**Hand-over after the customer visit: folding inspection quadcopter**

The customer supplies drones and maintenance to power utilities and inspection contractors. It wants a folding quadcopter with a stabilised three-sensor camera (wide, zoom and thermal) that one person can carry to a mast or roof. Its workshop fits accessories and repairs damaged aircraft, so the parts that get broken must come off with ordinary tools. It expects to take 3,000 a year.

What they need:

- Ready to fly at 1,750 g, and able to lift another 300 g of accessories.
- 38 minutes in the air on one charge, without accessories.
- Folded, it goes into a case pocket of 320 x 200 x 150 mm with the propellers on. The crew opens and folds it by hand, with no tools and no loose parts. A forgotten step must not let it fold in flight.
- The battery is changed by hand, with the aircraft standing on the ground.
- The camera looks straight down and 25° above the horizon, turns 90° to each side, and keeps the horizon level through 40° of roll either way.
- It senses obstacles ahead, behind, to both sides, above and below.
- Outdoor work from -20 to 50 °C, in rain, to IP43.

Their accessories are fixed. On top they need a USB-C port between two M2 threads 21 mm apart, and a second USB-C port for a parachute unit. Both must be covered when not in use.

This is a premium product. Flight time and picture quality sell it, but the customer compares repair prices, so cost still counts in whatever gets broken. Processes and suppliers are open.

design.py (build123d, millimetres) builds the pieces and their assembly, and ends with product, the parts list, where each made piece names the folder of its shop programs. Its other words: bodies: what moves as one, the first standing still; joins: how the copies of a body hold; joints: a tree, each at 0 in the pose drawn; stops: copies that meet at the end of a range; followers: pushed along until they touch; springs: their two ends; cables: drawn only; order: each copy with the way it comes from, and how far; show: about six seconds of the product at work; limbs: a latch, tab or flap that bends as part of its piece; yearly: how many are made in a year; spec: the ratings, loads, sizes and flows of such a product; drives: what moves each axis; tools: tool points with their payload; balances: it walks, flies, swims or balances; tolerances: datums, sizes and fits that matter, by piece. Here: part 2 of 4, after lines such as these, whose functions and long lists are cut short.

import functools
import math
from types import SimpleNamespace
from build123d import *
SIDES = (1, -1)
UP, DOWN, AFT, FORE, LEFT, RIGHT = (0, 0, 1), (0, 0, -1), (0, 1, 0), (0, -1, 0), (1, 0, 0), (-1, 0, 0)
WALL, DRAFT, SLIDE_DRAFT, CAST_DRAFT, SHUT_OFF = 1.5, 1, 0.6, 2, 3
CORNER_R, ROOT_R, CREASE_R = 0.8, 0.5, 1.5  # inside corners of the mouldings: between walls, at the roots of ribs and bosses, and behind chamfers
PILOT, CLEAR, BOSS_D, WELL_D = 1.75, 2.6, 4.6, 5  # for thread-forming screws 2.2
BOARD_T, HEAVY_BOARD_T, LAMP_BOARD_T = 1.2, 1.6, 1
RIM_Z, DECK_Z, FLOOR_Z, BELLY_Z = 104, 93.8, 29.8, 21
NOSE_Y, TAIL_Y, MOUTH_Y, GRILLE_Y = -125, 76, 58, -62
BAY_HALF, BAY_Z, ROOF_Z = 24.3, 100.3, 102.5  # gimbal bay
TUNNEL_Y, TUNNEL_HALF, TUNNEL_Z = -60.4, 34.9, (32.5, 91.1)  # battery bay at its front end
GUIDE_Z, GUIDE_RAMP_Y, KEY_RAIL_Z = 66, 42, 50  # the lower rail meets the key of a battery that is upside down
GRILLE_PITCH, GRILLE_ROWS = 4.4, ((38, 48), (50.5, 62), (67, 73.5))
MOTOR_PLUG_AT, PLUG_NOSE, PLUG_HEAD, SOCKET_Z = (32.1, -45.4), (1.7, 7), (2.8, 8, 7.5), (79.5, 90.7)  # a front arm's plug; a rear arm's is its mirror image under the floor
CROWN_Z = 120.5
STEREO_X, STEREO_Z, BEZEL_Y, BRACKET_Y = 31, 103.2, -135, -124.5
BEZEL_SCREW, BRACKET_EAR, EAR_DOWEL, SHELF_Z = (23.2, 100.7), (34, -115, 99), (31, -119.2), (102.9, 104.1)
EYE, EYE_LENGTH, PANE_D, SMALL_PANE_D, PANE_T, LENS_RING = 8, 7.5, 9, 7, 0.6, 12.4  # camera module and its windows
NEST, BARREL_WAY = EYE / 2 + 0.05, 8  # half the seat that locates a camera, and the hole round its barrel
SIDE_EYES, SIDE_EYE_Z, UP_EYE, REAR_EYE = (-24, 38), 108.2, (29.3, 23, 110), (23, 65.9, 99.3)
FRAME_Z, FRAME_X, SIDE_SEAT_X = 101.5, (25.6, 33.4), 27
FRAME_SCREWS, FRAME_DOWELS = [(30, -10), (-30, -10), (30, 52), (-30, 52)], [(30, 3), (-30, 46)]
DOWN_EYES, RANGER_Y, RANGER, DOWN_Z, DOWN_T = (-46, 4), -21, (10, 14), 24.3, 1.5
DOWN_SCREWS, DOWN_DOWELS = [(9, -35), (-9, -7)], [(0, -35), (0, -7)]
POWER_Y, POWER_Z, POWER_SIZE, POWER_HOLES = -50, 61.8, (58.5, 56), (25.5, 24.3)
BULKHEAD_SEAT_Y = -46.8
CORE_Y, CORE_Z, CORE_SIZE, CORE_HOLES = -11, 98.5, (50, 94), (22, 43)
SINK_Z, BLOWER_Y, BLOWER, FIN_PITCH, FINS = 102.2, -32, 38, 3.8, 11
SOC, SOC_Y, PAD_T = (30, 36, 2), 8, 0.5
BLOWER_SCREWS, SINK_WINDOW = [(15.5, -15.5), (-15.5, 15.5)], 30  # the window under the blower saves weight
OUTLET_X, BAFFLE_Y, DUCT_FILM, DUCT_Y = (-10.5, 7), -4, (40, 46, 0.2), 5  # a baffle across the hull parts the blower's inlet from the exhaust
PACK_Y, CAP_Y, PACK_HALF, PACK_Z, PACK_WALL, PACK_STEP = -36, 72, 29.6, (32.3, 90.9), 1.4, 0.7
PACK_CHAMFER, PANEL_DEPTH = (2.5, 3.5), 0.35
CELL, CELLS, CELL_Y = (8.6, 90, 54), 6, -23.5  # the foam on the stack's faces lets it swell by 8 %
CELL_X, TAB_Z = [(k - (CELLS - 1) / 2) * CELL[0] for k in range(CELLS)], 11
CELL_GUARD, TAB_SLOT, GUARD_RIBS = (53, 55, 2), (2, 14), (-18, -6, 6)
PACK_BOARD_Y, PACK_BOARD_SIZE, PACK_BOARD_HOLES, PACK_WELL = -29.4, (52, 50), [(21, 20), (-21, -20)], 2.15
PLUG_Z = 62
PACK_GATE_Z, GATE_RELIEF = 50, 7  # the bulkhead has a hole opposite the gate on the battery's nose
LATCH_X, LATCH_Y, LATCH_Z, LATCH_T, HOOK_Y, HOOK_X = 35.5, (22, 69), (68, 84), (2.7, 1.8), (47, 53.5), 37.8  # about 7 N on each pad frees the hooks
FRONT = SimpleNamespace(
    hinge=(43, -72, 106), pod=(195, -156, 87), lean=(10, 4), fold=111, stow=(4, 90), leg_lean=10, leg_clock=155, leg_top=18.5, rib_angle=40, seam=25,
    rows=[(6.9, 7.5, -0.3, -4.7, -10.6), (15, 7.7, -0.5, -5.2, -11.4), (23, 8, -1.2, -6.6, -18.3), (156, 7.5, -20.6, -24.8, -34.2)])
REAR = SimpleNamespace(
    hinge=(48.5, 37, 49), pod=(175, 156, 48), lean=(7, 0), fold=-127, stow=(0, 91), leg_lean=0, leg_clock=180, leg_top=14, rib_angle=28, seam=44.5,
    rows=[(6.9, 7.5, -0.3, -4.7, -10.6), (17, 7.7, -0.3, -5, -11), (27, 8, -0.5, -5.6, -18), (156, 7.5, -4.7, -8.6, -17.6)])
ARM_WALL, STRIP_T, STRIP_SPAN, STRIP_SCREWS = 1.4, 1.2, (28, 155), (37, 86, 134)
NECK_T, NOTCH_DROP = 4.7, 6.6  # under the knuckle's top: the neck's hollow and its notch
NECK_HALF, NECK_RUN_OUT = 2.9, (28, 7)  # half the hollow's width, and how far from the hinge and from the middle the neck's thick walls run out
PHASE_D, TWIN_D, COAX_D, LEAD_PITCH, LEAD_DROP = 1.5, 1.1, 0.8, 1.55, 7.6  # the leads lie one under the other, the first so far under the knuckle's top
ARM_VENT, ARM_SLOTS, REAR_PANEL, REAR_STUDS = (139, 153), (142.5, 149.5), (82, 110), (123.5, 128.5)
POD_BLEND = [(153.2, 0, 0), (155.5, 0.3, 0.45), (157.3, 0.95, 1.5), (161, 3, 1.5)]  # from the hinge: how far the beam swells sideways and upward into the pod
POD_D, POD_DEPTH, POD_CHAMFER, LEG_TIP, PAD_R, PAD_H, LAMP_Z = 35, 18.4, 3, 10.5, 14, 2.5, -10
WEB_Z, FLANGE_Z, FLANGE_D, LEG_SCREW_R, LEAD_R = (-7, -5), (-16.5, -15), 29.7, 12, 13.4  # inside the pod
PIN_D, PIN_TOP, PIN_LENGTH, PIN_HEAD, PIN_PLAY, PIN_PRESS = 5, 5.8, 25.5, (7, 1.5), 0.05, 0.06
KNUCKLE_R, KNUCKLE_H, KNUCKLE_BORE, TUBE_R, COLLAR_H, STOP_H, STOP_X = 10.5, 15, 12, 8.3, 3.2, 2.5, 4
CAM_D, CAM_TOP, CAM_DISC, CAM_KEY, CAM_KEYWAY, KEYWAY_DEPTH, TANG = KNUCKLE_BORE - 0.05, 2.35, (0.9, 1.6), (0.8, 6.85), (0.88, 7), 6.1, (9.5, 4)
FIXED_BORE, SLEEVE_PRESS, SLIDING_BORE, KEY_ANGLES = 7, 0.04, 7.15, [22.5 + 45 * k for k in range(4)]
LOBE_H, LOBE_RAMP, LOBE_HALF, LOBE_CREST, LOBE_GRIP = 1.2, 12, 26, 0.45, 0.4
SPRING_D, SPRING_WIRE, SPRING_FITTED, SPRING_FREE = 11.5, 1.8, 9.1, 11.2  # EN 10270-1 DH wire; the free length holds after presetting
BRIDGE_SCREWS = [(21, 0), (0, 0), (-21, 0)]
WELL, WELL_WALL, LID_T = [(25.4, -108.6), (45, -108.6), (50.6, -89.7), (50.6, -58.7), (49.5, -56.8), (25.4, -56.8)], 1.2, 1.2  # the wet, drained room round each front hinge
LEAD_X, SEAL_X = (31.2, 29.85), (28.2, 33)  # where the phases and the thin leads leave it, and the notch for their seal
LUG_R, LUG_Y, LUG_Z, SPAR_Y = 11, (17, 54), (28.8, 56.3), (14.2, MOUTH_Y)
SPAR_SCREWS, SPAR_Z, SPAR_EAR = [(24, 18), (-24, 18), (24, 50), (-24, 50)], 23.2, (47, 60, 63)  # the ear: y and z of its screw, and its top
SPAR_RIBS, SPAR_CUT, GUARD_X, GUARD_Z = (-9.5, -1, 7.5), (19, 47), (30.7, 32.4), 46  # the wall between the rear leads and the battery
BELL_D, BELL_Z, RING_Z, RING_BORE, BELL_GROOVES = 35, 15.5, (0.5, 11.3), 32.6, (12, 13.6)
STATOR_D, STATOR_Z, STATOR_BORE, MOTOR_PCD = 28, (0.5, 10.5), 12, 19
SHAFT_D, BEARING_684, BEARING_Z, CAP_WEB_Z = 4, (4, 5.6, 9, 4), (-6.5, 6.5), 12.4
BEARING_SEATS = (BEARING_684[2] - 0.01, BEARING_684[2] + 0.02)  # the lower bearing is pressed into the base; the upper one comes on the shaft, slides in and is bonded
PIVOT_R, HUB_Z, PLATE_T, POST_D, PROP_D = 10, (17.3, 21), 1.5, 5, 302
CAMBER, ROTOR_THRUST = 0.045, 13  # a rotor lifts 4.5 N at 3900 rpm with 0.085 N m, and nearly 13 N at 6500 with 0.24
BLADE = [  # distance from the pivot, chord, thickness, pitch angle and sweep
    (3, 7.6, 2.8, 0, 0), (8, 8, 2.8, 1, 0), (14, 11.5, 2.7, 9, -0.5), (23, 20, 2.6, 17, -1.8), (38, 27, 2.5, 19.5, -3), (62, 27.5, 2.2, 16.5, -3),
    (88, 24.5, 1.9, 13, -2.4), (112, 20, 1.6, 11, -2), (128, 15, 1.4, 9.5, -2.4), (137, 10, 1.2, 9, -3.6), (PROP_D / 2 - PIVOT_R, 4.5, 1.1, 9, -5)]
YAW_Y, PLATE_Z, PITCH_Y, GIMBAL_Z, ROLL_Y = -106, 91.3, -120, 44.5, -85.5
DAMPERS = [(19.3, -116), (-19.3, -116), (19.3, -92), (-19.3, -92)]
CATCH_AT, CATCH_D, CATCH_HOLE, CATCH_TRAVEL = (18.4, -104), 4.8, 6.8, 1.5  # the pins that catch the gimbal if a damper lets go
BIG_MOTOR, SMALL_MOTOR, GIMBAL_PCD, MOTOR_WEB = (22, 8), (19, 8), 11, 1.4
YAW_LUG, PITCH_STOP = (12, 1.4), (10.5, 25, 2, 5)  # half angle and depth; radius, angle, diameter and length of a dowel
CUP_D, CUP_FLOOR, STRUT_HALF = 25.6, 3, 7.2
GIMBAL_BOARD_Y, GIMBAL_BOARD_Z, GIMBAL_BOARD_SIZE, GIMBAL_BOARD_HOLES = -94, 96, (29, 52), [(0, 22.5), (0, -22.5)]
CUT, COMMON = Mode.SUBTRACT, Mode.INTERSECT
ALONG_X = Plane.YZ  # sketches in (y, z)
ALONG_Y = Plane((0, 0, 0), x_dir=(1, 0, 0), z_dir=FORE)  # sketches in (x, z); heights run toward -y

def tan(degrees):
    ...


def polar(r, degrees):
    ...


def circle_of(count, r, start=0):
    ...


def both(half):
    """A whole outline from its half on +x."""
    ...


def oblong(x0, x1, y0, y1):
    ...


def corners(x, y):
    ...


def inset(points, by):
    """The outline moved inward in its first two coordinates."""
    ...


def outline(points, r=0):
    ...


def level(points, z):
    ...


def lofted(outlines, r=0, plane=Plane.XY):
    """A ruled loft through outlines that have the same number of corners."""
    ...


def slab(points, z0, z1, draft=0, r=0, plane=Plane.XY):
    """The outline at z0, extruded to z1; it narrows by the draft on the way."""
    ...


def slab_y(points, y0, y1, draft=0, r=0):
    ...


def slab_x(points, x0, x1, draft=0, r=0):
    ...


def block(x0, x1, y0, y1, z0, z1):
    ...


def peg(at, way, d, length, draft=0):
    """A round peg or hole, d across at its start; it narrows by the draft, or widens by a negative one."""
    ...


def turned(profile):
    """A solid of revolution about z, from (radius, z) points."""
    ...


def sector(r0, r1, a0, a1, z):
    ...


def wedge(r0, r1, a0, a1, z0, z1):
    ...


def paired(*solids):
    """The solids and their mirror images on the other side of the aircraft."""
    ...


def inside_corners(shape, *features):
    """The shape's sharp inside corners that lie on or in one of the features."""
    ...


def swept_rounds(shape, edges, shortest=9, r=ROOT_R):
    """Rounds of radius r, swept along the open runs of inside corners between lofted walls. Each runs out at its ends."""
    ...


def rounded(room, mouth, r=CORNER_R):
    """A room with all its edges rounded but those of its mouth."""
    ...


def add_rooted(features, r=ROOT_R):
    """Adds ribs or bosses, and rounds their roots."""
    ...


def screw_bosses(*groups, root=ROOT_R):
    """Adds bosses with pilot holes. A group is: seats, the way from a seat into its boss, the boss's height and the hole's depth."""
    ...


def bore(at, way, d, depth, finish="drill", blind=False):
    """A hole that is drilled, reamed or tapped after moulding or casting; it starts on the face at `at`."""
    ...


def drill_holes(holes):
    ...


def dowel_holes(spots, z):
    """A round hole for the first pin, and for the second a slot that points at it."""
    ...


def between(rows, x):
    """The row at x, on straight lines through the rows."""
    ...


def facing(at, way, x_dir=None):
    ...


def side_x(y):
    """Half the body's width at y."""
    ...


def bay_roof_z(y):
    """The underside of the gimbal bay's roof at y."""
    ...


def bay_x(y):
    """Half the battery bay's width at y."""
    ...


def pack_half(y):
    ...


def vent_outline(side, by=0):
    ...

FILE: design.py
def make_lead_seal():
    """A foam block with a slot for the arm's leads, and a slit through which they are laid in."""
    (x0, x1), (phase_x, thin_x), z = SEAL_X, LEAD_X, FRONT.hinge[2] - LEAD_DROP - LEAD_PITCH - DECK_Z
    middle = (x0 + x1) / 2
    with BuildPart() as seal:
        add(block(x0 - 0.3 - middle, x1 + 0.3 - middle, -1.5, 1.5, 0, FRONT.hinge[2] + STOP_H - DECK_Z))
        add([slab_y(oblong(x - middle - d / 2, x - middle + d / 2, z - 2.3, top), -2, 2) for x, d, top in ((phase_x, PHASE_D + 0.1, z + 2.3), (thin_x, TWIN_D + 0.05, z + 2.3), (thin_x, COAX_D + 0.05, 20))], mode=CUT)
    return seal.part


def make_vent_mesh(side):
    with BuildPart() as mesh:
        add(slab(vent_outline(side, ROOT_R - 0.1), 0, 0.4, r=1))
    return mesh.part


# ---------------------------------------------------------------- brackets and cooling

STEREO_HOLES = [bore((s * BEZEL_SCREW[0], BRACKET_Y, BEZEL_SCREW[1]), AFT, CLEAR, 2) for s in SIDES]


def make_stereo_bracket(drilled=True):
    (x, y, z), (low, high), half = BRACKET_EAR, SHELF_Z, 26.6
    front, back = both([(7, BRACKET_Y - 3.5), (14, BRACKET_Y), (half, BRACKET_Y)]), both([(6.4, BRACKET_Y - 1.5), (13.4, BRACKET_Y + 2), (half, BRACKET_Y + 2)])
    plan = [*front[3:], *front[:3], *back[2::-1], *back[:2:-1]]
    with BuildPart() as bracket:
        add(lofted([level(inset(plan, by), height) for by, height in ((0.06, z - 1.2), (0, low + 0.1), (0.05, z + 8.4))]))
        add(slab_y(both([(15, high), (20, z + 8.6), (20, z + 10)]), BRACKET_Y + 3, BRACKET_Y - 5), mode=CUT)
        # each end has a nest for its camera, and an ear
        nest = slab(oblong(STEREO_X - 5.25, STEREO_X + 5.25, BRACKET_Y - 1.7, BRACKET_Y + 1), z - 1.2, z + 3.2, SLIDE_DRAFT) - block(STEREO_X - NEST, STEREO_X + NEST, BRACKET_Y - 3, BRACKET_Y + 0.5, STEREO_Z - EYE / 2, high)
        add(paired(slab(oblong(half - 0.6, STEREO_X + 5.2, BRACKET_Y, BRACKET_Y + 2), z - 1.2, z + 8.4, SLIDE_DRAFT), nest,
                   slab([(x - 6, BRACKET_Y + 1), (x + 1.9, BRACKET_Y + 1), (x + 3, y + 3), (x - 6, y + 3)], z, z + WALL, r=[0, 0, 2.5, 2.5])))
        # a shelf and two webs shut the gap between the cover's nose and the gimbal bay's roof
        add([slab(both([(17.8, BRACKET_Y - 7), (17.8, BRACKET_Y + 0.5), (half, BRACKET_Y + 0.5), (half, BRACKET_Y + 4.7)]), low, high),
             *paired(slab(oblong(half - 1.15, half, BRACKET_Y + 0.5, BRACKET_Y + 3.9), low, z - 2.2, SLIDE_DRAFT))])
        add([*paired(peg((x, y, z), UP, CLEAR, 2)), *dowel_holes([(s * EAR_DOWEL[0], EAR_DOWEL[1]) for s in SIDES], z)], mode=CUT)
        if drilled:
            drill_holes(STEREO_HOLES)
    return bracket.part


def rear_nest_room():
    x, y, z = REAR_EYE
    return slab(oblong(x - NEST, x + NEST, y + 0.04, y + 4), z + EYE / 2, DECK_Z, -SLIDE_DRAFT)


def make_vision_frame():
    (x0, x1), top, rear_y = FRAME_X, FRAME_Z + WALL, REAR_EYE[1]
    with BuildPart() as frame:
        add(slab(both([(x0, rear_y - 8), (x0, SIDE_EYES[0] - 6.5), (x1, SIDE_EYES[0] - 6.5), (x1, rear_y - 9), (x1 - 4, rear_y)]), FRAME_Z, top, DRAFT, 1))
        add(slab(oblong(-6, 6, rear_y - 1, rear_y + 1.6), FRAME_Z, top - 0.1, CAST_DRAFT))  # the gate's pad
        # upright nests for the side cameras, hanging ones for the rear pair, and fenced tables for the upward pair
        for y in SIDE_EYES:
            cheeks = slab(oblong(x0 + 0.05, SIDE_SEAT_X + 3.4, y - 5.5, y + 5.5), top - 0.5, SIDE_EYE_Z - 1.2, DRAFT) - block(SIDE_SEAT_X - 0.5, x1, y - NEST, y + NEST, SIDE_EYE_Z - EYE / 2, CROWN_Z)
            add(paired(cheeks, slab(oblong(x0 + 0.02, SIDE_SEAT_X + 0.02, y - 4.6, y + 4.6), top - 0.5, SIDE_EYE_Z + 3, SLIDE_DRAFT)))
        x, _, z = REAR_EYE
        hood = lofted([level(inset(oblong(x - 5.4, x + 5.4, rear_y - 1.5, rear_y + 1.6), by), height) for by, height in ((0.1, z + 1), (0, FRAME_Z + 0.5), (0.1, z + 5.2))])
        add(paired(hood, lofted([level(oblong(x - 3.9, x + 3.9, rear_y - 2, rear_y + 0.5), FRAME_Z + 0.5), level(oblong(x - 3.5, x + 3.5, rear_y - 1.5, rear_y + 0.5), z - 3)])))
        add(paired(rear_nest_room()), mode=CUT)
        x, y, z = UP_EYE
        add(paired(slab(oblong(x0 + 0.1, x + 5.6, y - 5.7, y + 5.7), FRAME_Z, z + 1, CAST_DRAFT, 1.5)))
        add(paired(slab(oblong(x0 + 1.7, x + 4, y - 4.1, y + 4.1), FRAME_Z, z - WALL, 3.5, 1), block(x0 - 1, x + NEST, y - NEST, y + NEST, z, z + 2)), mode=CUT)
        add([peg(at, UP, CLEAR, 2) for at in level(FRAME_SCREWS, FRAME_Z)] + dowel_holes(FRAME_DOWELS, FRAME_Z), mode=CUT)
    return frame.part


def down_bracket_outline():
    (front, rear), (_, left), (_, right) = DOWN_EYES, *DOWN_SCREWS
    return [(-6, front - 6), (6, front - 6), (13, left - 3), (13, left + 4), (7.5, RANGER_Y), (6, rear + 6), (-6, rear + 6), (-13, right + 3), (-13, right - 4), (-7.5, RANGER_Y)]


def make_down_bracket():
    """Each sensor is bonded into its window, flush with the top."""
    with BuildPart() as bracket:
        add(slab(down_bracket_outline(), 0, DOWN_T, r=2))
        add([Pos(0, y) * slab(corners(w / 2 + 0.05, h / 2 + 0.05), 0, DOWN_T, r=0.7) for y, (w, h) in (*((y, (EYE, EYE)) for y in DOWN_EYES), (RANGER_Y, RANGER))], mode=CUT)
        add(dowel_holes(DOWN_DOWELS, 0), mode=CUT)
        with Locations(level(DOWN_SCREWS, DOWN_T)):
            Hole(CLEAR / 2)
    return bracket.part


SINK_FOOT = SINK_Z - CORE_Z - BOARD_T
SINK_HOLES = [bore((x, y, WALL), DOWN, CLEAR, WALL + SINK_FOOT) for x, y in corners(*CORE_HOLES)] + [bore((x, y + BLOWER_Y - CORE_Y, WALL), DOWN, 2, 2 * WALL, "tap") for x, y in BLOWER_SCREWS]


def make_heat_sink(drilled=True):
    half, length = CORE_SIZE[0] / 2, CORE_SIZE[1] / 2
    outlet, outer, baffle = BLOWER_Y - CORE_Y + BLOWER / 2, FINS // 2 * FIN_PITCH, BAFFLE_Y - CORE_Y
    with BuildPart() as sink:
        add(slab(corners(half, length), 0, WALL, CAST_DRAFT, 3))
        add(peg((0, BLOWER_Y - CORE_Y, 0), UP, SINK_WINDOW, WALL, -CAST_DRAFT), mode=CUT)
        add([peg((h.at.X, h.at.Y, 0), DOWN, h.d + 3, h.depth - WALL, CAST_DRAFT) for h in SINK_HOLES])
        # the inner fins start in a V, so that the air spreads; the outer ones turn in to the blower's outlet
        add([slab(oblong(x - 0.95, x + 0.95, outlet + 3.5 + 0.5 * abs(x), length - 1), WALL - 0.2, WALL + 10, CAST_DRAFT) for x in ((k - FINS // 2) * FIN_PITCH for k in range(1, FINS - 1))])
        for side, x in zip((-1, 1), OUTLET_X):
            wall = [(x, outlet + 0.2), (x + 3.6 * side, outlet + 0.2), (side * (outer + 0.95), outlet + 6), (side * (outer + 0.95), length - 8), (side * (outer - 0.95), length - 8), (side * (outer - 0.95), outlet + 7.2), (x, outlet + 1.6)]
            add(slab(wall, WALL - 0.2, WALL + 10, CAST_DRAFT))
        add(paired(slab(oblong(SOC[0] / 2 + 0.5, half - 0.1, baffle - 0.75, baffle + 0.75), 0, 0.2 - SINK_FOOT, CAST_DRAFT)))
        if drilled:
            drill_holes(SINK_HOLES)
    return sink.part


def drive_sink_section():
    """A comb of eleven fins on a base of 1.5."""
    fins = [p for k in range(5, -6, -1) for p in ((k * GRILLE_PITCH + 0.6, 1.5), (k * GRILLE_PITCH + 0.6, 6), (k * GRILLE_PITCH - 0.6, 6), (k * GRILLE_PITCH - 0.6, 1.5))]
    return [(-fins[0][0], 0), (fins[0][0], 0), *fins[1:-1]]


DRIVE_SINK_LENGTH = 38


def make_drive_heat_sink():
    with BuildPart() as sink:
        with BuildSketch():
            Polygon(*drive_sink_section(), align=None)
        extrude(amount=DRIVE_SINK_LENGTH / 2, both=True)
    return sink.part


# ---------------------------------------------------------------- battery

def bulkhead_wells():
    return [peg((x, BULKHEAD_SEAT_Y, POWER_Z + z), AFT, 4.6, 12, -SLIDE_DRAFT) for x, z in corners(*POWER_HOLES)]


def make_bay_bulkhead():
    """The battery's end stop. Its posts pass the load by the power board into the body's bosses; it holds the battery plug and the arms' sockets."""
    front, (socket_x, _), wing = PACK_Y - PACK_WALL, MOTOR_PLUG_AT, SOCKET_Z[0] - 1.3 - POWER_Z
    plate = both([(socket_x + 2.6, -29.1), (socket_x + 2.6, -wing), (29.2, -wing), (29.2, wing), (socket_x + 2.6, wing), (socket_x + 2.6, 29.1)])
    with BuildPart() as bulkhead:
        add(Pos(0, 0, POWER_Z) * slab_y(plate, PACK_Y, front, SLIDE_DRAFT, 0.6))
        add_rooted([peg((x, y, POWER_Z + z), AFT, d, front - y + 0.1, -SLIDE_DRAFT) for x, z in corners(*POWER_HOLES) for y, d in ((POWER_Y, 5.2), (BULKHEAD_SEAT_Y - 1.2, 6.9))])
        add_rooted([slab_y(oblong(-15.4, 15.4, PLUG_Z - 5.4, PLUG_Z + 5.4), front, front - 4, DRAFT, 2.2)], CORNER_R)
        add(paired(*(slab_y(oblong(socket_x - 2.5, socket_x + 2, *sorted(POWER_Z + s * z for z in (wing + 0.1, wing + 1.3))), front, front - 3, SLIDE_DRAFT) for s in SIDES)))
        add([*bulkhead_wells(), *(peg((x, POWER_Y, POWER_Z + z), AFT, CLEAR, 4) for x, z in corners(*POWER_HOLES)), peg((0, PACK_Y, PACK_GATE_Z), FORE, GATE_RELIEF, 2, -DRAFT),
             slab_y(oblong(-14.03, 14.03, PLUG_Z - 4.03, PLUG_Z + 4.03), PACK_Y, front - 5, -SLIDE_DRAFT, 1)], mode=CUT)
    return bulkhead.part


def pack_outline(y, wall=0):
    spread = (y - PACK_Y) * tan(SLIDE_DRAFT) - wall
    return oblong(-PACK_HALF - spread, PACK_HALF + spread, PACK_Z[0] - spread, PACK_Z[1] + spread)


def pack_skin(wall, y0, y1):
    return slab_y(pack_outline(y0, wall), y0, y1, -SLIDE_DRAFT, 3.5 - wall)


def case_skin(wall=0):
    """The case with its chamfered nose, or the room inside it."""
    across, along = PACK_CHAMFER
    rows = [(PACK_Y + wall, across + 0.5 * wall), (PACK_Y + along + 0.3 * wall, wall), (MOUTH_Y + bool(wall), wall)]
    return lofted([level(pack_outline(y, by), -y) for y, by in rows], 3.5 - wall, ALONG_Y)


def top_panels(depth=PANEL_DEPTH):
    return [slab(oblong(-15, 15, y, y + 20), PACK_Z[1] - 1, PACK_Z[1] + 30, r=2) - pack_skin(depth, PACK_Y, MOUTH_Y) for y in (-4, 28)]


def side_panel():
    return slab_x([(-14, 42), (44, 42), (44, 63), (12, 63), (12, 82), (-14, 82)], PACK_HALF - 1, PACK_HALF + 3, r=2) - pack_skin(PANEL_DEPTH, PACK_Y, MOUTH_Y)


def pack_wells():
    return [peg((x, PACK_Y + PACK_WELL, sum(PACK_Z) / 2 + z), FORE, 5.4, 4) for x, z in PACK_BOARD_HOLES]


def make_battery_case():
    middle, guard_y = sum(PACK_Z) / 2, CELL_Y - CELL_GUARD[2]
    with BuildPart() as case:
        add(case_skin())
        # a spring latch on each side: root, tapered tongue, thumb pad and hook
        (y0, y1), x, (root, tip) = LATCH_Y, LATCH_X, LATCH_T
        wall = pack_half(MOUTH_Y)
        add(paired(slab([(PACK_HALF, y0 - 5), (x, y0), (x, MOUTH_Y + 1), (x + 1.3, MOUTH_Y + 3), (x + 1.3, y1), (x - tip, y1), (x - root + 0.25, HOOK_Y[0]), (x - root, y0 + 2), (wall + 0.4, y0 + 1.5), (wall, MOUTH_Y), (PACK_HALF, MOUTH_Y)],
                        *LATCH_Z, r=[0, 0, CREASE_R, 0, 0, 0, 0, CORNER_R, CORNER_R, 0, 0]),
                   slab([(x - 0.5, HOOK_Y[0]), (x, HOOK_Y[0]), (HOOK_X, HOOK_Y[1] - 1.2), (HOOK_X, HOOK_Y[1]), (x - 0.5, HOOK_Y[1])], LATCH_Z[0] + 2.5, LATCH_Z[1] - 2.5)))
        key_z = 2 * middle - KEY_RAIL_Z
        add_rooted(paired(slab_x(oblong(PACK_Y + 4.5, PACK_Y + 19, key_z - 0.7, key_z + 0.7), PACK_HALF - 0.5, PACK_HALF + 2.6, 2)))
        add([rounded(case_skin(PACK_WALL), AFT, CREASE_R), pack_skin(PACK_STEP, MOUTH_Y - 1, MOUTH_Y + 1)], mode=CUT)
        # sunk panels, the socket's opening, the board's bosses, and the ribs that stop the cells' guard
        add([*top_panels(), *paired(side_panel()), slab_y(oblong(-14.3, 14.3, PLUG_Z - 4.3, PLUG_Z + 4.3), PACK_Y - 1, PACK_Y + 2)], mode=CUT)
        add_rooted([peg((x, y, middle + z), FORE, d, y - PACK_Y - 0.8, -DRAFT) for x, z in PACK_BOARD_HOLES for y, d in ((PACK_BOARD_Y, 5.4), (PACK_Y + PACK_WELL + PACK_WALL, 7.8))])
        rib_z = PACK_BOARD_SIZE[1] / 2 + 0.5
        ribs = [slab_y(oblong(s * x - 0.55, s * x + 0.55, middle + s * rib_z, middle + s * (rib_z + 4)), guard_y, PACK_Y, -SLIDE_DRAFT) & case_skin(PACK_WALL / 2) for x in GUARD_RIBS for s in SIDES]
        add(ribs)
        add(swept_rounds(case.part, inside_corners(case.part, *ribs)))
        add([*pack_wells(), *(peg((x, PACK_BOARD_Y, middle + z), FORE, 3, PACK_BOARD_Y - PACK_Y, SLIDE_DRAFT) for x, z in PACK_BOARD_HOLES)], mode=CUT)
    return case.part


def tab_slots():
    return [(x, s * TAB_Z) for x in CELL_X for s in SIDES]


def make_cell_guard():
    """Stops the cells short of the board and its screws; their tabs pass through it."""
    with BuildPart() as guard:
        with BuildSketch():
            RectangleRounded(*CELL_GUARD[:2], 2)
            with Locations(tab_slots()):
                SlotOverall(*TAB_SLOT[::-1], rotation=90, mode=CUT)
        extrude(amount=CELL_GUARD[2])
    return guard.part


def cap_skin(wall=0):
    rim = pack_outline(MOUTH_Y, wall)
    return lofted([level(rim, bool(wall) - MOUTH_Y), level(inset(rim, 0.4), 3 + 0.4 * wall - CAP_Y), level(inset(rim, 3 - 0.6 * wall), wall - CAP_Y)], 3.5 - wall, ALONG_Y)


def make_battery_cap():
    with BuildPart() as cap:
        # the tongue finds the case's step, and is welded to it in shear
        add([cap_skin(), pack_skin(PACK_STEP + 0.02, MOUTH_Y - 0.9, MOUTH_Y)])
        # a raised rim, which leaves room for the latches
        (x0, z0), _, (x1, z1), _ = pack_outline(MOUTH_Y)
        add(slab_y(oblong(x0 - 0.9, x1 + 0.9, z0 - 0.9, z1 + 0.2), MOUTH_Y + 0.2, MOUTH_Y + 3, DRAFT, 4) - block(-40, 40, MOUTH_Y, CAP_Y, LATCH_Z[0] - 1, LATCH_Z[1] + 1))
        add(rounded(cap_skin(PACK_WALL), FORE, CREASE_R), mode=CUT)
        add(peg((0, CAP_Y - 2, PACK_Z[1] - 14), AFT, 9, 3), mode=CUT)  # power button
    return cap.part


# ---------------------------------------------------------------- arms, hinges and legs

def frames(arm, side=1):
    """The places of an arm's motor (on the pod's rim) and of its knuckle (on top); x runs outward along the arm in both."""
    hinge, pod = (Vector(side * p[0], p[1], p[2]) for p in (arm.hinge, arm.pod))
    axis, run = Vector(side * tan(arm.lean[0]), tan(arm.lean[1]), 1).normalized(), pod - hinge
    return facing(pod, axis, run - axis * run.dot(axis)), facing(hinge, UP, (run.X, run.Y, 0))


def pod_place(arm):
    """The left motor's frame, seen from its knuckle."""
    motor, knuckle = frames(arm)
    return knuckle.inverse() * motor


def heading(arm):
    return math.degrees(math.atan2(arm.pod[1] - arm.hinge[1], arm.pod[0] - arm.hinge[0]))


def station(arm, s):
    """The beam at s from the hinge: s, half width, top, crease and bottom."""
    return between(arm.rows, s)


def beam(arm, stations, wall=0, blend=()):
    """The beam with its chamfered back, or the channel inside it, which is open below."""
    sections = []
    for s, wider, higher in [*((s, 0, 0) for s in stations), *blend]:
        _, half, top, crease, bottom = station(arm, s)
        half, top, crease = half + wider, top + higher, crease + higher
        right = [(half - wall, bottom - 4 * bool(wall)), (half - wall - 0.3, crease - 0.3 * wall), (half - 2.9 - 0.6 * wall, top - wall)]
        sections.append([(s, y, z) for y, z in both(right)])
    return lofted(sections, [0, 3 - wall, 1.8 - wall / 2, 1.8 - wall / 2, 3 - wall, 0])


def channel(arm, wall=ARM_WALL):
    """The hollow of the beam and of its neck, and the notch on the trailing side where the leads leave."""
    trail, grow, (neck_end, *_, end) = -math.copysign(1, arm.fold), ARM_WALL - wall, (row[0] for row in arm.rows[1:])
    arch = [(TUBE_R - 0.85, -14), (12.65, -14), (12.2, -NOTCH_DROP), (TUBE_R - 0.4, -NOTCH_DROP)]
    neck_wall = slab(oblong(0, neck_end - 0.2 - grow, -20, 20), -20, 1, -DRAFT)
    run_out = slab([(neck_end - 1, NECK_HALF + 0.3 + grow), (NECK_RUN_OUT[0], NECK_RUN_OUT[1] + grow), (NECK_RUN_OUT[0], 20), (neck_end - 1, 20)], -20, 1, -DRAFT)
    pod_wall = slab(oblong(end + 0.4 + grow, end + 20, -20, 20), -45, 1, -DRAFT) & pod_place(arm) * block(-30, 30, -30, 30, WEB_Z[0] + grow, 9)
    return [beam(arm, (neck_end - 1, arm.rows[2][0], end + 4.5), wall).cut(neck_wall, run_out, run_out.mirror(Plane.XZ), pod_wall),
            rounded(slab(oblong(TUBE_R + 0.4 - grow, neck_end + 1, -NECK_HALF - grow, NECK_HALF + grow), grow - NECK_T, -20, -DRAFT, 1), DOWN, ROOT_R),
            slab_y(arch, trail * 2, trail * 12, r=[0, 0, 2, 2]) & slab(corners(20, 9), 0, -20, -SHUT_OFF)]


SLIDING_CAM_Z = LOBE_GRIP - CAM_DISC[0] - 2 * LOBE_H - 0.02  # with the arm at either stop, the lobes stand on each other's flanks
SPRING_Z = SLIDING_CAM_Z - CAM_DISC[1] - SPRING_FITTED


def knuckle(arm):
    """The solids that make the knuckle, and those that hollow it."""
    lead, middle = math.copysign(1, arm.fold), -heading(arm) - arm.fold / 2
    stop = peg((0, 0, 0), UP, 2 * KNUCKLE_R - 0.2, STOP_H - 0.2)
    for angle, back in ((middle - arm.fold / 2, STOP_X), (middle + arm.fold / 2, STOP_X), (middle, 0)):
        stop &= Rot(0, 0, angle) * block(-back, 20, -20, 20, -1, 5)
    band = Solid.make_loft([sector(TUBE_R - 1, r, *sorted((0, lead * reach)), z) for r, reach, z in ((KNUCKLE_R - 0.55, 165, -2), (KNUCKLE_R - 0.7, 163, COLLAR_H + 0.6 - KNUCKLE_H))], ruled=True)
    neck = peg((0, 0, -1), DOWN, 2 * KNUCKLE_R - 0.1, 12, DRAFT) & slab(oblong(2, 12, -7.7, 7.7), -1, arm.rows[0][4] + 0.1, DRAFT)
    solids = [peg((0, 0, 0), DOWN, 2 * KNUCKLE_R, 2.9), neck, peg((0, 0, -2), DOWN, 2 * TUBE_R, KNUCKLE_H - 2, DRAFT), band, stop]
    hollows = [peg((0, 0, -KNUCKLE_H), UP, KNUCKLE_BORE - 0.8, KNUCKLE_H + STOP_H, -SLIDE_DRAFT), *(Rot(0, 0, middle + turn) * slab(corners(*CAM_KEYWAY), -KEYWAY_DEPTH, STOP_H, -SLIDE_DRAFT) for turn in KEY_ANGLES)]
    return solids, hollows


def leg_screws(arm):
    return circle_of(2, LEG_SCREW_R, arm.leg_clock + 90)


def motor_screws(arm):
    return circle_of(4, MOTOR_PCD / 2, arm.leg_clock + 45)


def strip_seats(arm):
    return [(s, 0, station(arm, s)[4] + 2.3 + STRIP_T) for s in STRIP_SCREWS]


def pod_rooms(arm, grow=0):
    """The pockets over and under the web. They lean, so that they draw along the hinge's axis and not the motor's."""
    pod = pod_place(arm)
    pull = Plane(pod.inverse()).z_dir
    drift, r = Vector(pull.X, pull.Y) / pull.Z, POD_D / 2 - WALL + grow
    def circle(z, mouth):
        depth = z - mouth
        return Wire.make_circle(r - abs(depth) * (drift.length / 2 + tan(DRAFT)), Plane(drift * depth / 2 + Vector(0, 0, z)))
    return [pod * Solid.make_loft([circle(mouth, mouth), circle(floor, mouth)], ruled=True) for mouth, floor in ((0.5, WEB_Z[1] - grow), (-POD_DEPTH - 0.5, WEB_Z[0] + grow))]


def lamp_window(arm, reach=2):
    x, y, z = (pod_place(arm) * Pos(POD_D / 2, 0, LAMP_Z)).position
    return slab_x(oblong(y - 2.2, y + 2.2, z - 2.4, z + 2.4), x - 4.5, x + reach, r=1.5)


def arm_vents(arm, reach=9):
    """A recess with two air slots in the flank that faces forward, next to the pod. A rear arm has a sunk panel there too."""
    def patch(s0, s1, margin):
        return [(s, station(arm, s)[row] + rise) for s, row, rise in ((s0, 4, 1.4 + margin), (s1, 4, 1.4 + margin), (s1, 3, -0.6 - margin), (s0, 3, -0.6 - margin))]
    recesses = [slab_y(patch(*span, 0), -reach, 0.4 - station(arm, span[1])[1], r=1) for span in ([ARM_VENT, REAR_PANEL] if arm is REAR else [ARM_VENT])]
    return [slab_y(patch(s - 1.1, s + 1.1, 0.8), -reach, -5.6, r=0.6) for s in ARM_SLOTS] + recesses


def pod_ribs(arm):
    """They back the light board, so that the leg's flange bears all round."""
    pod, seat = pod_place(arm), FLANGE_Z[1] + LAMP_BOARD_T
    over_board = pod * peg((0, 0, seat), UP, POD_D - 1, WEB_Z[0] - seat + 0.5)
    angles = [turn + s * arm.rib_angle for turn in (0, 180) for s in SIDES]
    return [Location((pod * Pos(*polar(LEAD_R, a), seat)).position, (0, 0, a)) * slab(oblong(0, 6, -0.8, 0.8), -2, 10, -DRAFT) & over_board for a in angles]


def arm_holes(arm, side=1):
    """Drilled in one jig: the motor's pilot, its four screws and the leg's two, and the knuckle's reamed bore."""
    motor, knuckle = frames(arm, side)
    pod = Plane(knuckle.inverse() * motor)
    holes = [((0, 0, WEB_Z[0]), STATOR_BORE, 2, False), *(((x, y, WEB_Z[0]), 3.3, 2, False) for x, y in motor_screws(arm)), *(((x, y, FLANGE_Z[1] + LAMP_BOARD_T), PILOT, 7.4, True) for x, y in leg_screws(arm))]
    return [bore(pod.from_local_coords((x, side * y, z)), pod.z_dir, d, depth, blind=blind) for (x, y, z), d, depth, blind in holes] + [
        bore((0, 0, -KNUCKLE_H), UP, KNUCKLE_BORE, KNUCKLE_H + STOP_H, "ream")]


def make_arm(arm, side, drilled=True):
    pod, r = pod_place(arm), POD_D / 2
    solids, hollows = knuckle(arm)
    with BuildPart() as part:
        add([pod * turned([(0, 0), (r, 0), (r, POD_CHAMFER - POD_DEPTH), (r - 0.65, -POD_DEPTH), (0, -POD_DEPTH)]), beam(arm, [row[0] for row in arm.rows[:3]], blend=POD_BLEND), *solids])
        seam = beam(arm, (arm.seam - 0.3, arm.seam + 0.3), -0.5) - beam(arm, (arm.seam - 1, arm.seam + 1), 0.25)
        add([*channel(arm), *(rounded(room, way * Plane(pod).z_dir) for room, way in zip(pod_rooms(arm), SIDES)), *hollows, seam], mode=CUT)
        # ribs and bosses for the leg, and bosses for the closing strip
        add(pod_ribs(arm))
        screw_bosses(*(([at], UP, (height := station(arm, at[0])[2] - at[2] - 0.8), height - 0.8) for at in strip_seats(arm)))
        for x, y in leg_screws(arm):
            seat = Plane(pod * Pos(x, y, FLANGE_Z[1] + LAMP_BOARD_T))
            ends = [Wire.make_circle(d / 2, Plane(seat.origin + seat.z_dir * rise / 2 + Vector(0, 0, rise / 2), seat.x_dir, seat.z_dir)) for d, rise in ((BOSS_D - 0.6, 0), (BOSS_D + 1.2, 7.6))]
            add(Solid.make_loft(ends, ruled=True))
        lead_slot = Pos((pod * Pos(-LEAD_R, 0, sum(WEB_Z) / 2)).position) * slab(corners(1.45, 2.8), 2.6, -2.6, r=1.2)
        add([lead_slot, peg((pod * Pos(0, 0, WEB_Z[1] + 3)).position, DOWN, STATOR_BORE - 3, 8), lamp_window(arm), *arm_vents(arm)], mode=CUT)
        if side < 0:
            mirror(about=Plane.XZ, mode=Mode.REPLACE)
        if drilled:
            drill_holes(arm_holes(arm, side))
    return part.part

def make_front_left_arm():
    return make_arm(FRONT, 1)


def make_front_right_arm():
    return make_arm(FRONT, -1)


def make_rear_left_arm():
    return make_arm(REAR, 1)


def make_rear_right_arm():
    return make_arm(REAR, -1)


def make_strip(arm):
    with BuildPart() as strip:
        add(lofted([[(x, y, z) for y, z in oblong(1.65 - half, half - 1.65, bottom, bottom + STRIP_T)] for x, half, _, _, bottom in (station(arm, s) for s in STRIP_SPAN)]))
        add([peg(at, DOWN, WELL_D + 2.2, 2.9, -DRAFT) for at in strip_seats(arm)])
        if arm is REAR:
            add([peg((s, 0, station(arm, s)[4] + 0.5), DOWN, 2.2, 2.2, 5) for s in REAR_STUDS])
        add([peg((x, y, z - STRIP_T), DOWN, WELL_D - 0.2, 4, -DRAFT) for x, y, z in strip_seats(arm)] + [peg(at, DOWN, CLEAR, 2) for at in strip_seats(arm)], mode=CUT)
    return strip.part


def make_front_strip():
    return make_strip(FRONT)


def make_rear_strip():
    return make_strip(REAR)


def leg_place(arm, side=1):
    """The leg's own axis, from the middle of its flange."""
    return frames(arm, side)[0] * Location((0, 0, FLANGE_Z[0]), (0, 0, side * arm.leg_clock)) * Rot(0, -arm.leg_lean, 0)


def leg_length(arm):
    """From the flange to the leg's end, so that the pad's dome stands on the floor."""
    place = Plane(leg_place(arm))
    return (place.origin.Z - PAD_R) / place.z_dir.Z + PAD_R - PAD_H


def leg_taper(arm, wall, z0, z1):
    halves = [(arm.leg_top + (arm.leg_top - LEG_TIP) * z / leg_length(arm)) / 2 - wall for z in (z0, z1)]
    return Solid.make_loft([outline(level(corners(half, half), z), 0.72 * half) for half, z in zip(halves, (z0, z1))], ruled=True)


def make_leg(arm):
    flange, length, thick = Rot(0, arm.leg_lean, 0), leg_length(arm), FLANGE_Z[1] - FLANGE_Z[0]
    with BuildPart() as leg:
        add(leg_taper(arm, 0, 3, -length))
        add(flange * block(-20, 20, -20, 20, 0.5, 9), mode=CUT)
        add(flange * peg((0, 0, thick), DOWN, FLANGE_D, thick, arm.leg_lean + 3))
        add([leg_taper(arm, 1.2, 5, WALL - length), peg((0, 0, -length), UP, 4, 2)], mode=CUT)
        add([peg((0, s * LEG_SCREW_R, -1), UP, CLEAR + 0.2, 4) for s in SIDES], mode=CUT)
    return leg.part


def make_front_leg():
    return make_leg(FRONT)


def make_rear_leg():
    return make_leg(REAR)


def make_foot_pad():
    r = LEG_TIP / 2 - 0.2
    with BuildPart() as pad:
        with Locations((0, 0, PAD_R - PAD_H)):
            Sphere(PAD_R)
        add(peg((0, 0, 0), DOWN, 2 * r, PAD_H + 1, 5), mode=COMMON)
        add(turned([(0, 0), (2, 0), (2, WALL), (2.4, WALL), (2.4, WALL + 0.4), (1.5, WALL + 1.8), (0, WALL + 1.8)]))
    return pad.part


def make_pod_lens():
    r, gem = POD_D / 2, both([(1.4, LAMP_Z - 5.2), (4.6, LAMP_Z), (1.4, LAMP_Z + 5.2)])
    with BuildPart() as lens:
        add(lofted([level(gem, r - 1), level(inset(gem, 0.1), r + 1.1), level([(0.4 * y, LAMP_Z + 0.4 * (z - LAMP_Z)) for y, z in gem], r + 1.9)], 0, ALONG_X))
        add(peg((0, 0, 0), DOWN, POD_D + 0.04, POD_DEPTH), mode=CUT)
        add(peg((r + 0.3, 0, LAMP_Z), (-1, 0, 0), 3.8, 1.2, 5))
    return lens.part


def lobed_disc(z, way, thickness, half_top):
    """A cam with two lobes on its face at z. Their flanks rise at 50 degrees; their tops slope from a crest, so that an arm let go on its way runs on to a stop."""
    rows = [(-half_top - LOBE_RAMP, 0), (-half_top, LOBE_H), (0, LOBE_H + LOBE_CREST), (half_top, LOBE_H), (half_top + LOBE_RAMP, 0)]
    lobe = lofted([[(*polar(r, angle), z + way * height) for r, height in oblong(3, 7, -0.5, top)] for angle, top in rows])
    return slab(corners(CAM_D, CAM_D), z, z - way * thickness).fuse(lobe, Rot(0, 0, 180) * lobe) & Rot(0, 0, 90) * peg((0, 0, -5), UP, CAM_D, 10)


def tang(grow=0):
    """The fixed cam's inboard side, which keys it to the frame."""
    reach, width = TANG
    plan = [(-reach, 0.15 - width / 2), (-STOP_X, -width / 2), (-STOP_X, width / 2), (-reach, width / 2 - 0.15)]
    return slab(inset(plan, -grow), 0.2 - 10 * grow, CAM_TOP + 3 * grow, r=[0.8, 0, 0, 0.8])


def cam_seat(draft=0):
    """The keyhole in a hinge's step, which takes the fixed cam, and the way in to it. Its roof rises outward by the draft."""
    r, top = CAM_D / 2 + 0.2, STOP_H + 0.3
    roof = [(x, STOP_H + x * tan(draft)) for x in (3 * r, -2 * r)]
    return tang(0.1).fuse(peg((0, 0, top), DOWN, 2 * r, top + 0.8), slab([(0, -r), (2 * r, -r - 0.3), (2 * r, r + 0.3), (0, r)], -0.8, top)) & slab_y([(-2 * r, -2), (3 * r, -2), *roof], -2 * r, 2 * r)


def fixed_lobe(arm):
    """Half the angle of the fixed lobes' tops, which fits the detent to the arm's travel."""
    return abs(arm.fold) / 2 - LOBE_HALF - LOBE_RAMP * LOBE_GRIP / LOBE_H


def make_fixed_cam(arm, bore_d=FIXED_BORE):
    with BuildPart() as cam:
        add([lobed_disc(-CAM_DISC[0], -1, CAM_DISC[0] + CAM_TOP, fixed_lobe(arm)), tang()])
        add(Rot(0, 0, 90) * peg((0, 0, -3), UP, bore_d, 6), mode=CUT)
    return cam.part


def make_front_fixed_cam():
    return make_fixed_cam(FRONT)


def make_rear_fixed_cam():
    return make_fixed_cam(REAR)


def make_sliding_cam():
    with BuildPart() as cam:
        add([lobed_disc(0, 1, CAM_DISC[1], LOBE_HALF), *(Rot(0, 0, turn) * slab(corners(*CAM_KEY), 0, -CAM_DISC[1], r=0.3) for turn in KEY_ANGLES)])
        add(peg((0, 0, -3), UP, SLIDING_BORE, 6), mode=CUT)
    return cam.part


def make_hinge_spring():
    with BuildPart() as spring:
        Cylinder(SPRING_D / 2, SPRING_FITTED, align=(Align.CENTER, Align.CENTER, Align.MIN))
        Hole(SPRING_D / 2 - SPRING_WIRE)
    return spring.part


def hinge_sleeve_profile():
    way, journal, shank = PIN_D / 2, CAM_D / 2, (FIXED_BORE + SLEEVE_PRESS) / 2
    return [(way, -KNUCKLE_H), (journal, -KNUCKLE_H), (journal, SPRING_Z), (shank, SPRING_Z), (shank, CAM_TOP - 0.3), (shank - 0.3, CAM_TOP), (way, CAM_TOP)]


def make_hinge_sleeve():
    """Pressed into the fixed cam, it shuts spring and sliding cam into a cartridge. Its flange and that cam are the knuckle's two journals."""
    with BuildPart() as sleeve:
        add(turned(hinge_sleeve_profile()))
    return sleeve.part


def make_hinge_collar():
    """Bonded round the knuckle's lower end."""
    low, high = (TUBE_R + 0.03 - (KNUCKLE_H - 2 - z) * tan(DRAFT) for z in (0, COLLAR_H))
    with BuildPart() as collar:
        add(turned([(low, 0), (KNUCKLE_R, 0), (KNUCKLE_R - 0.1, COLLAR_H), (high, COLLAR_H)]))
    return collar.part


def hinge_pin_profile():
    r, tight, head, end, top = (PIN_D - PIN_PLAY) / 2, (PIN_D + PIN_PRESS) / 2, PIN_HEAD[0] / 2, PIN_TOP - PIN_LENGTH, PIN_TOP + PIN_HEAD[1]
    return [(0, end), (r - 0.5, end), (r, end + 0.5), (r, STOP_H), (tight, STOP_H + 0.3), (tight, PIN_TOP), (head, PIN_TOP), (head, top - 0.4), (head - 0.4, top), (0, top)]


def make_hinge_pin():
    """Knurled under its head."""
    with BuildPart() as pin:
        add(turned(hinge_pin_profile()))
    return pin.part


BRIDGE_HOLES = [bore((s * FRONT.hinge[0], 0, PIN_TOP), DOWN, PIN_D, PIN_TOP - STOP_H, "ream") for s in SIDES]


def make_hinge_bridge(drilled=True):
    """Ties the tops of the front pins, and its ends roof the hinges' wells. The step under each end keys the fixed cam and stops the arm."""
    x, y, _ = FRONT.hinge
    with BuildPart() as bridge:
        add([slab(corners(x, 7), STOP_H, STOP_H + WALL), *paired(Pos(0, -y) * slab(WELL, STOP_H, STOP_H + LID_T, r=[1, 1, 14, 3, 1, 1]))])
        step = slab([(x - 11, -6.3), (x - 7, -10.3), (x - STOP_X, -10), (x - STOP_X, 10), (x - 7, 10.3), (x - 11, 6.3)], STOP_H, 0.2) - Pos(x, 0) * cam_seat()
        add(paired(step, peg((x, 0, PIN_TOP), DOWN, 10.8, PIN_TOP - STOP_H - 1, -CAST_DRAFT)))
        add([slab(oblong(3 - x, x - 3, y - 1, y + 1), STOP_H + 1, STOP_H + 3.6, CAST_DRAFT) for y in (-4.4, 4.4)])
        add([peg((x, y, 0), UP, CLEAR, 8) for x, y in BRIDGE_SCREWS], mode=CUT)
        if drilled:
            drill_holes(BRIDGE_HOLES)
    return bridge.part


def lug_gap(stock=0):
    """The room between the lugs of the left rear hinge, with the step that keys the cam and stops the arm. As cast, it tapers by the stock."""
    x, _, z = REAR.hinge
    wall_x, step_x, floor = side_x(LUG_Y[1]) + 0.1, x - STOP_X + stock / 2, z - KNUCKLE_H
    return slab_y([(wall_x, floor + stock), (70, floor), (70, z + STOP_H), (step_x, z + STOP_H - 0.8 * stock), (step_x, z + 0.2 - 0.6 * stock), (wall_x, z + 0.2 - stock)], SPAR_Y[0] - 1, SPAR_Y[1] + 1)


def lead_window():
    _, y, z = REAR.hinge
    return slab_x(oblong(y - 5, y + 6.5, z - 12, z - 4.6), TUNNEL_HALF - 0.5, 40, -CAST_DRAFT, 1)


SPAR_HOLES = [bore((s * REAR.hinge[0], REAR.hinge[1], REAR.hinge[2] + PIN_TOP), DOWN, PIN_D, REAR.hinge[2] + PIN_TOP - LUG_Z[0], "ream") for s in SIDES] + [
    bore((s * bay_x(SPAR_EAR[0]), *SPAR_EAR[:2]), (-s, 0, 0), 2, 3.1, "tap") for s in SIDES]


def make_rear_spar(machined=True):
    """Runs under the battery bay and rises through both side walls into the stacked lugs of the rear hinges. An ear on each side is screwed to the wall."""
    (x, y, z), (y0, y1), inner = REAR.hinge, SPAR_Y, TUNNEL_HALF - 0.4
    outer = side_x(y) + 0.1
    with BuildPart() as spar:
        add(slab(oblong(-inner - 1, inner + 1, y0 + 0.05, y1 - 2), BELLY_Z + 0.7, SPAR_Z))
        add([slab(oblong(-inner - 1, inner + 1, y + k - 1.1, y + k + 1.1), SPAR_Z - 0.5, FLOOR_Z - 0.3, CAST_DRAFT) for k in SPAR_RIBS])
        add(paired(lofted([level(oblong(inner, outer - 0.25, y0, y1), BELLY_Z + 0.2), level(oblong(inner + 0.3, outer, y0 + 0.2, y1 - 0.2), LUG_Z[0] + 2.2), level(oblong(inner + 1, outer, y0 + 0.7, y1 - 0.7), LUG_Z[1])])))
        lug = [(outer - 1.8, LUG_Y[0] - 1.3), (x + LUG_R, y - 7), (x + LUG_R, y + 7.5), (outer - 1.8, LUG_Y[1] + 0.3)]
        add(paired(lofted([level(inset(lug, by), height) for by, height in ((1.2, LUG_Z[0]), (0.1, LUG_Z[0] + 2.2), (0, z - 7), (0.1, LUG_Z[1] - 1), (0.9, LUG_Z[1]))], [0, LUG_R, LUG_R, 0])))
        add(paired(lug_gap(0 if machined else 0.6), lead_window(), Pos(REAR.hinge) * cam_seat(SLIDE_DRAFT), peg((x, y, z + PIN_TOP), UP, PIN_HEAD[0] + 0.4, 2, -5)), mode=CUT)
        add(paired(slab([(outer - 1, LUG_Y[0]), (outer + 3.6, LUG_Y[0] + 5), (outer + 3.2, y - 9), (outer - 1, y - 7)], z - 10, z - 4)))
        # the ears, ramped toward the mouth, and a ramp and a fence for each of the leads' guards
        ear_y, _, ear_top = SPAR_EAR
        ear = [level([(inner - 1.9 + d, ear_y - 3.1 + d), (bay_x(ear_y - 3), ear_y - 3.1 + d), (bay_x(ear_y + 8), ear_y + 8.3 - d), (inner + d, ear_y + 8.3 - d), (inner - 1.9 + d, ear_y + 3 - d)], height)
               for d, height in ((0, SPAR_Z - 0.5), (0.45, ear_top))]
        ramp = [(GUARD_X[0], ear_y - 2.9), (inner, ear_y - 2.9), (inner, ear_y + 7.5), (GUARD_X[0], ear_y - 1)]
        add(paired(lofted(ear), slab(ramp, SPAR_Z - 0.5, GUARD_Z, SLIDE_DRAFT), slab(oblong(GUARD_X[0] - 1.4, GUARD_X[0] + 0.2, y0 + 0.1, ear_y - 2), SPAR_Z - 0.5, FLOOR_Z - 0.4, SLIDE_DRAFT)))
        # the screws' holes, and a cut-out behind the last rib that saves weight and passes the belly cover's boss
        add([*(peg((x, y, BELLY_Z), UP, CLEAR, 3) for x, y in SPAR_SCREWS), slab(oblong(-SPAR_CUT[0], SPAR_CUT[0], SPAR_CUT[1], y1 + 4), BELLY_Z, SPAR_Z, -CAST_DRAFT, 3)], mode=CUT)
        if machined:
            drill_holes(SPAR_HOLES)
    return spar.part


def lead_guard_outline():
    """It stands on the spar's web, astride two ribs, and ends ahead of the ramp."""
    (*astride, last), over = (REAR.hinge[1] + k for k in SPAR_RIBS), FLOOR_Z - 0.1
    notches = [point for y in astride for point in ((y - 1.3, SPAR_Z), (y - 1.3, over), (y + 1.3, over), (y + 1.3, SPAR_Z))]
    return [(SPAR_Y[0] + 0.1, SPAR_Z), *notches, (last - 1.3, SPAR_Z), (last - 1.3, GUARD_Z - 0.2), (SPAR_Y[0] + 0.1, GUARD_Z - 0.2)]


def make_lead_guard():
    """Keeps a rear arm's leads off the battery."""
    with BuildPart() as guard:
        add(slab(lead_guard_outline(), 0, GUARD_X[1] - GUARD_X[0] - 0.2, r=0.5))
    return guard.part


# ---------------------------------------------------------------- rotors

def motor_base_profile():
    (bore, upper), width = (d / 2 for d in BEARING_SEATS), BEARING_684[3]
    (low, high), top, r = BEARING_Z, STATOR_Z[1], STATOR_BORE / 2
    return [(bore + 0.3, low), (r - 0.35, low), (r - 0.05, low + 0.3), (r - 0.05, WEB_Z[1]), (12.2, WEB_Z[1]), (12.2, WEB_Z[1] + 3.4), (r + 0.8, WEB_Z[1] + 3.4), (r + 0.8, STATOR_Z[0]), (r - 0.02, STATOR_Z[0]),
            (r - 0.02, top - 0.3), (r - 0.32, top), (upper + 0.3, top), (upper, top - 0.3), (upper, high), (3.9, high), (3.9, low + width), (bore, low + width), (bore, low + 0.3)]


BASE_HOLES = [bore((x, y, WEB_Z[1]), UP, 3, 3.4, "tap") for x, y in circle_of(4, MOTOR_PCD / 2, 45)]


def make_motor_base():
    with BuildPart() as base:
        add(turned(motor_base_profile()))
        drill_holes(BASE_HOLES)
    return base.part


BELL_BOSS, BELL_GROOVE = (6.2, 1.6), 0.7
BELL_HOLES = [*(bore((*polar(11, a), BELL_Z), DOWN, 5.5, BELL_Z - CAP_WEB_Z) for a in (45, 90, 135, 225, 270, 315)), *(bore((s * PIVOT_R, 0, BELL_Z), DOWN, 2, BELL_Z - CAP_WEB_Z, "tap") for s in SIDES)]


def bell_cap_profile():
    r, spigot, boss, rim, top = BELL_D / 2, RING_BORE / 2 - 0.02, BELL_BOSS[0] / 2, RING_Z[1] - 1.3, BELL_Z + BELL_BOSS[1]
    return [(SHAFT_D / 2, CAP_WEB_Z), (15, CAP_WEB_Z), (15, rim), (spigot - 0.3, rim), (spigot, rim + 0.3), (spigot, RING_Z[1]), (r, RING_Z[1]), (r, BELL_Z - 0.6), (r - 0.6, BELL_Z),
            (boss, BELL_Z), (boss, top - 0.3), (boss - 0.3, top), (SHAFT_D / 2, top)]


def make_bell_cap():
    with BuildPart() as cap:
        add(turned(bell_cap_profile()))
        add([turned(oblong(BELL_D / 2 - BELL_GROOVE, BELL_D, z, z + BELL_GROOVE)) for z in BELL_GROOVES], mode=CUT)
        drill_holes(BELL_HOLES)
    return cap.part


CLIP_Z, CLIP_GROOVE = BEARING_Z[0] - 0.65, 3.2  # for an E-clip, DIN 6799
SHAFT_END, SHAFT_TOP, SHAFT_COLLAR, SHAFT_PRESS = BEARING_Z[0] - 2, BELL_Z + BELL_BOSS[1] - 0.2, 5.4, 0.025


def make_motor_shaft():
    r, tight, groove, collar = SHAFT_D / 2, (SHAFT_D + SHAFT_PRESS) / 2, CLIP_GROOVE / 2, SHAFT_COLLAR / 2
    with BuildPart() as shaft:
        add(turned([(0, SHAFT_END), (r - 0.3, SHAFT_END), (r, SHAFT_END + 0.3), (r, CLIP_Z - 0.05), (groove, CLIP_Z - 0.05), (groove, BEARING_Z[0]), (r, BEARING_Z[0]), (r, STATOR_Z[1]),
                    (collar, STATOR_Z[1]), (collar, CAP_WEB_Z), (tight, CAP_WEB_Z), (tight, SHAFT_TOP - 0.3), (tight - 0.3, SHAFT_TOP), (0, SHAFT_TOP)]))
    return shaft.part


HUB_SCREW_CLEAR = 2.2
HUB_HOLES = [bore((s * PIVOT_R, 0, HUB_Z[1]), DOWN, HUB_SCREW_CLEAR, HUB_Z[1] - BELL_Z) for s in SIDES]


def make_propeller_hub(drilled=True):
    with BuildPart() as hub:
        add([peg((0, 0, BELL_Z), UP, 18, HUB_Z[0] - BELL_Z, 3), slab(corners(PIVOT_R + 4.6, 4.6), BELL_Z, HUB_Z[0], 3, 4.4)])
        add([peg((x, 0, HUB_Z[0]), UP, d, HUB_Z[1] - HUB_Z[0], CAST_DRAFT) for x, d in ((PIVOT_R, POST_D), (-PIVOT_R, POST_D), (0, 7.5))])
        add(peg((0, 0, BELL_Z), UP, BELL_BOSS[0] + 0.12, BELL_BOSS[1] + 0.1, DRAFT), mode=CUT)
        if drilled:
            drill_holes(HUB_HOLES)
    return hub.part


HUB_PLATE, HUB_PLATE_R = (PIVOT_R + 5, 5), 4.5


def make_hub_plate():
    with BuildPart() as plate:
        add(slab(corners(*HUB_PLATE), 0, PLATE_T, r=HUB_PLATE_R))
        with Locations([(s * PIVOT_R, 0, PLATE_T) for s in SIDES]):
            Hole(HUB_SCREW_CLEAR / 2)
    return plate.part


def chord_point(row, along, above):
    """A point of the blade's section: along runs from -1 at the trailing edge to 1 at the leading edge."""
    x, chord, _, pitch, sweep = row
    y, z = polar(sweep + along * chord / 2, pitch)
    return Vector(x, y - above * math.sin(math.radians(pitch)), z + above * math.cos(math.radians(pitch)))


def camber(row, along):
    """The height of the section's middle line over its chord; it fades out toward the flat root."""
    return min(CAMBER * row[1], 0.08 * row[3]) * (1 - along ** 2)


def blade_section(row):
    """A cambered section with blunt edges, fullest a third behind the leading edge."""
    faces = [[chord_point(row, along, way * (0.4 + (row[2] / 2 - 0.4) * full) + camber(row, along)) for along, full in ((-1, 0), (-0.4, 0.62), (0.3, 1), (0.8, 0.62), (1, 0))] for way in SIDES]
    spline = functools.partial(Edge.make_spline, parameters=[0, 0.3, 0.65, 0.89, 1])
    return Wire([spline(faces[0]), Edge.make_line(faces[0][-1], faces[1][-1]), spline(faces[1]), Edge.make_line(faces[1][0], faces[0][0])])


def make_blade(hand):
    half = (HUB_Z[1] - HUB_Z[0]) / 2 - 0.15
    with BuildPart() as blade:
        add(Solid.make_loft([blade_section(row) for row in BLADE]))
        add(turned([(0, -half), (5.4, -half), (5.5, 0.2), (5.4, half), (0, half)]))
        add(peg((0, 0, -3), UP, POST_D + 0.2, 6), mode=CUT)
        if hand < 0:
            mirror(about=Plane.XZ, mode=Mode.REPLACE)
    return blade.part


def make_blade_ccw():
    return make_blade(1)


def make_blade_cw():
    return make_blade(-1)


# ---------------------------------------------------------------- gimbal

GIMBAL_HOLES = circle_of(3, GIMBAL_PCD / 2, 90)  # M1.6 in both faces of each motor
FINE_CLEAR, FINE_WELL, LEAD_WAY, STATOR_WAY = 1.8, 3.6, 4.4, 6.4
CUP_Z = PLATE_Z - BIG_MOTOR[1]
ROLL_BACK = ROLL_Y + BIG_MOTOR[1]


PLATE_HOLES = [bore((x, YAW_Y + y, PLATE_Z), UP, FINE_CLEAR, MOTOR_WEB) for x, y in GIMBAL_HOLES] + [bore((x, GIMBAL_BOARD_Y + y, GIMBAL_BOARD_Z), DOWN, 1.6, GIMBAL_BOARD_Z - PLATE_Z, "tap") for x, y in GIMBAL_BOARD_HOLES]


def make_gimbal_plate(drilled=True):
    (x, front), (_, rear), length = DAMPERS[0], DAMPERS[2], GIMBAL_BOARD_SIZE[1] / 2
    with BuildPart() as plate:
        add(slab(both([(x + 3.8, front - 4.2), (x + 3.8, rear + 3.8), (9, rear + 8), (5, GIMBAL_BOARD_Y + length)]), PLATE_Z, PLATE_Z + MOTOR_WEB, r=3))
        add(Pos(0, YAW_Y) * wedge(BIG_MOTOR[0] / 2 + 0.4, CUP_D / 2 + 1.2, 90 - YAW_LUG[0], 90 + YAW_LUG[0], PLATE_Z, PLATE_Z - YAW_LUG[1] - 0.1))  # the yaw stop
        add([peg((x, GIMBAL_BOARD_Y + y, GIMBAL_BOARD_Z), DOWN, 4.4, GIMBAL_BOARD_Z - PLATE_Z - 1, -CAST_DRAFT) for x, y in GIMBAL_BOARD_HOLES])
        add([peg((x, y, PLATE_Z), UP, 4, 2) for x, y in DAMPERS] + [peg((0, YAW_Y, PLATE_Z), UP, STATOR_WAY, 2), *paired(peg((*CATCH_AT, PLATE_Z), UP, CATCH_HOLE, 2))], mode=CUT)
        if drilled:
            drill_holes(PLATE_HOLES)
    return plate.part


def damper_profile():
    plate, roof, top, waist, barb = MOTOR_WEB, BAY_Z + 0.3 - PLATE_Z, ROOF_Z - PLATE_Z, 1.6, 3.2
    return [(0, -2.4), (1.4, -2.4), (barb, -0.6), (barb, 0), (2, 0), (2, plate), (3, plate), (3, plate + 0.7), (waist, plate + 1.3), (waist, roof - 1.3), (3, roof - 0.7), (3, roof), (2, roof),
            (2, top), (barb, top), (barb, top + 0.6), (1.4, top + 2.2), (0, top + 2.2)]


def make_damper():
    """The waist tunes the hanging gimbal to about 30 Hz, half the rotors' speed in hover. It is pulled in by moulded tails, which are then snipped off."""
    with BuildPart() as damper:
        add(turned(damper_profile()))
    return damper.part


CATCH_LENGTH = bay_roof_z(CATCH_AT[1]) - PLATE_Z + CATCH_TRAVEL
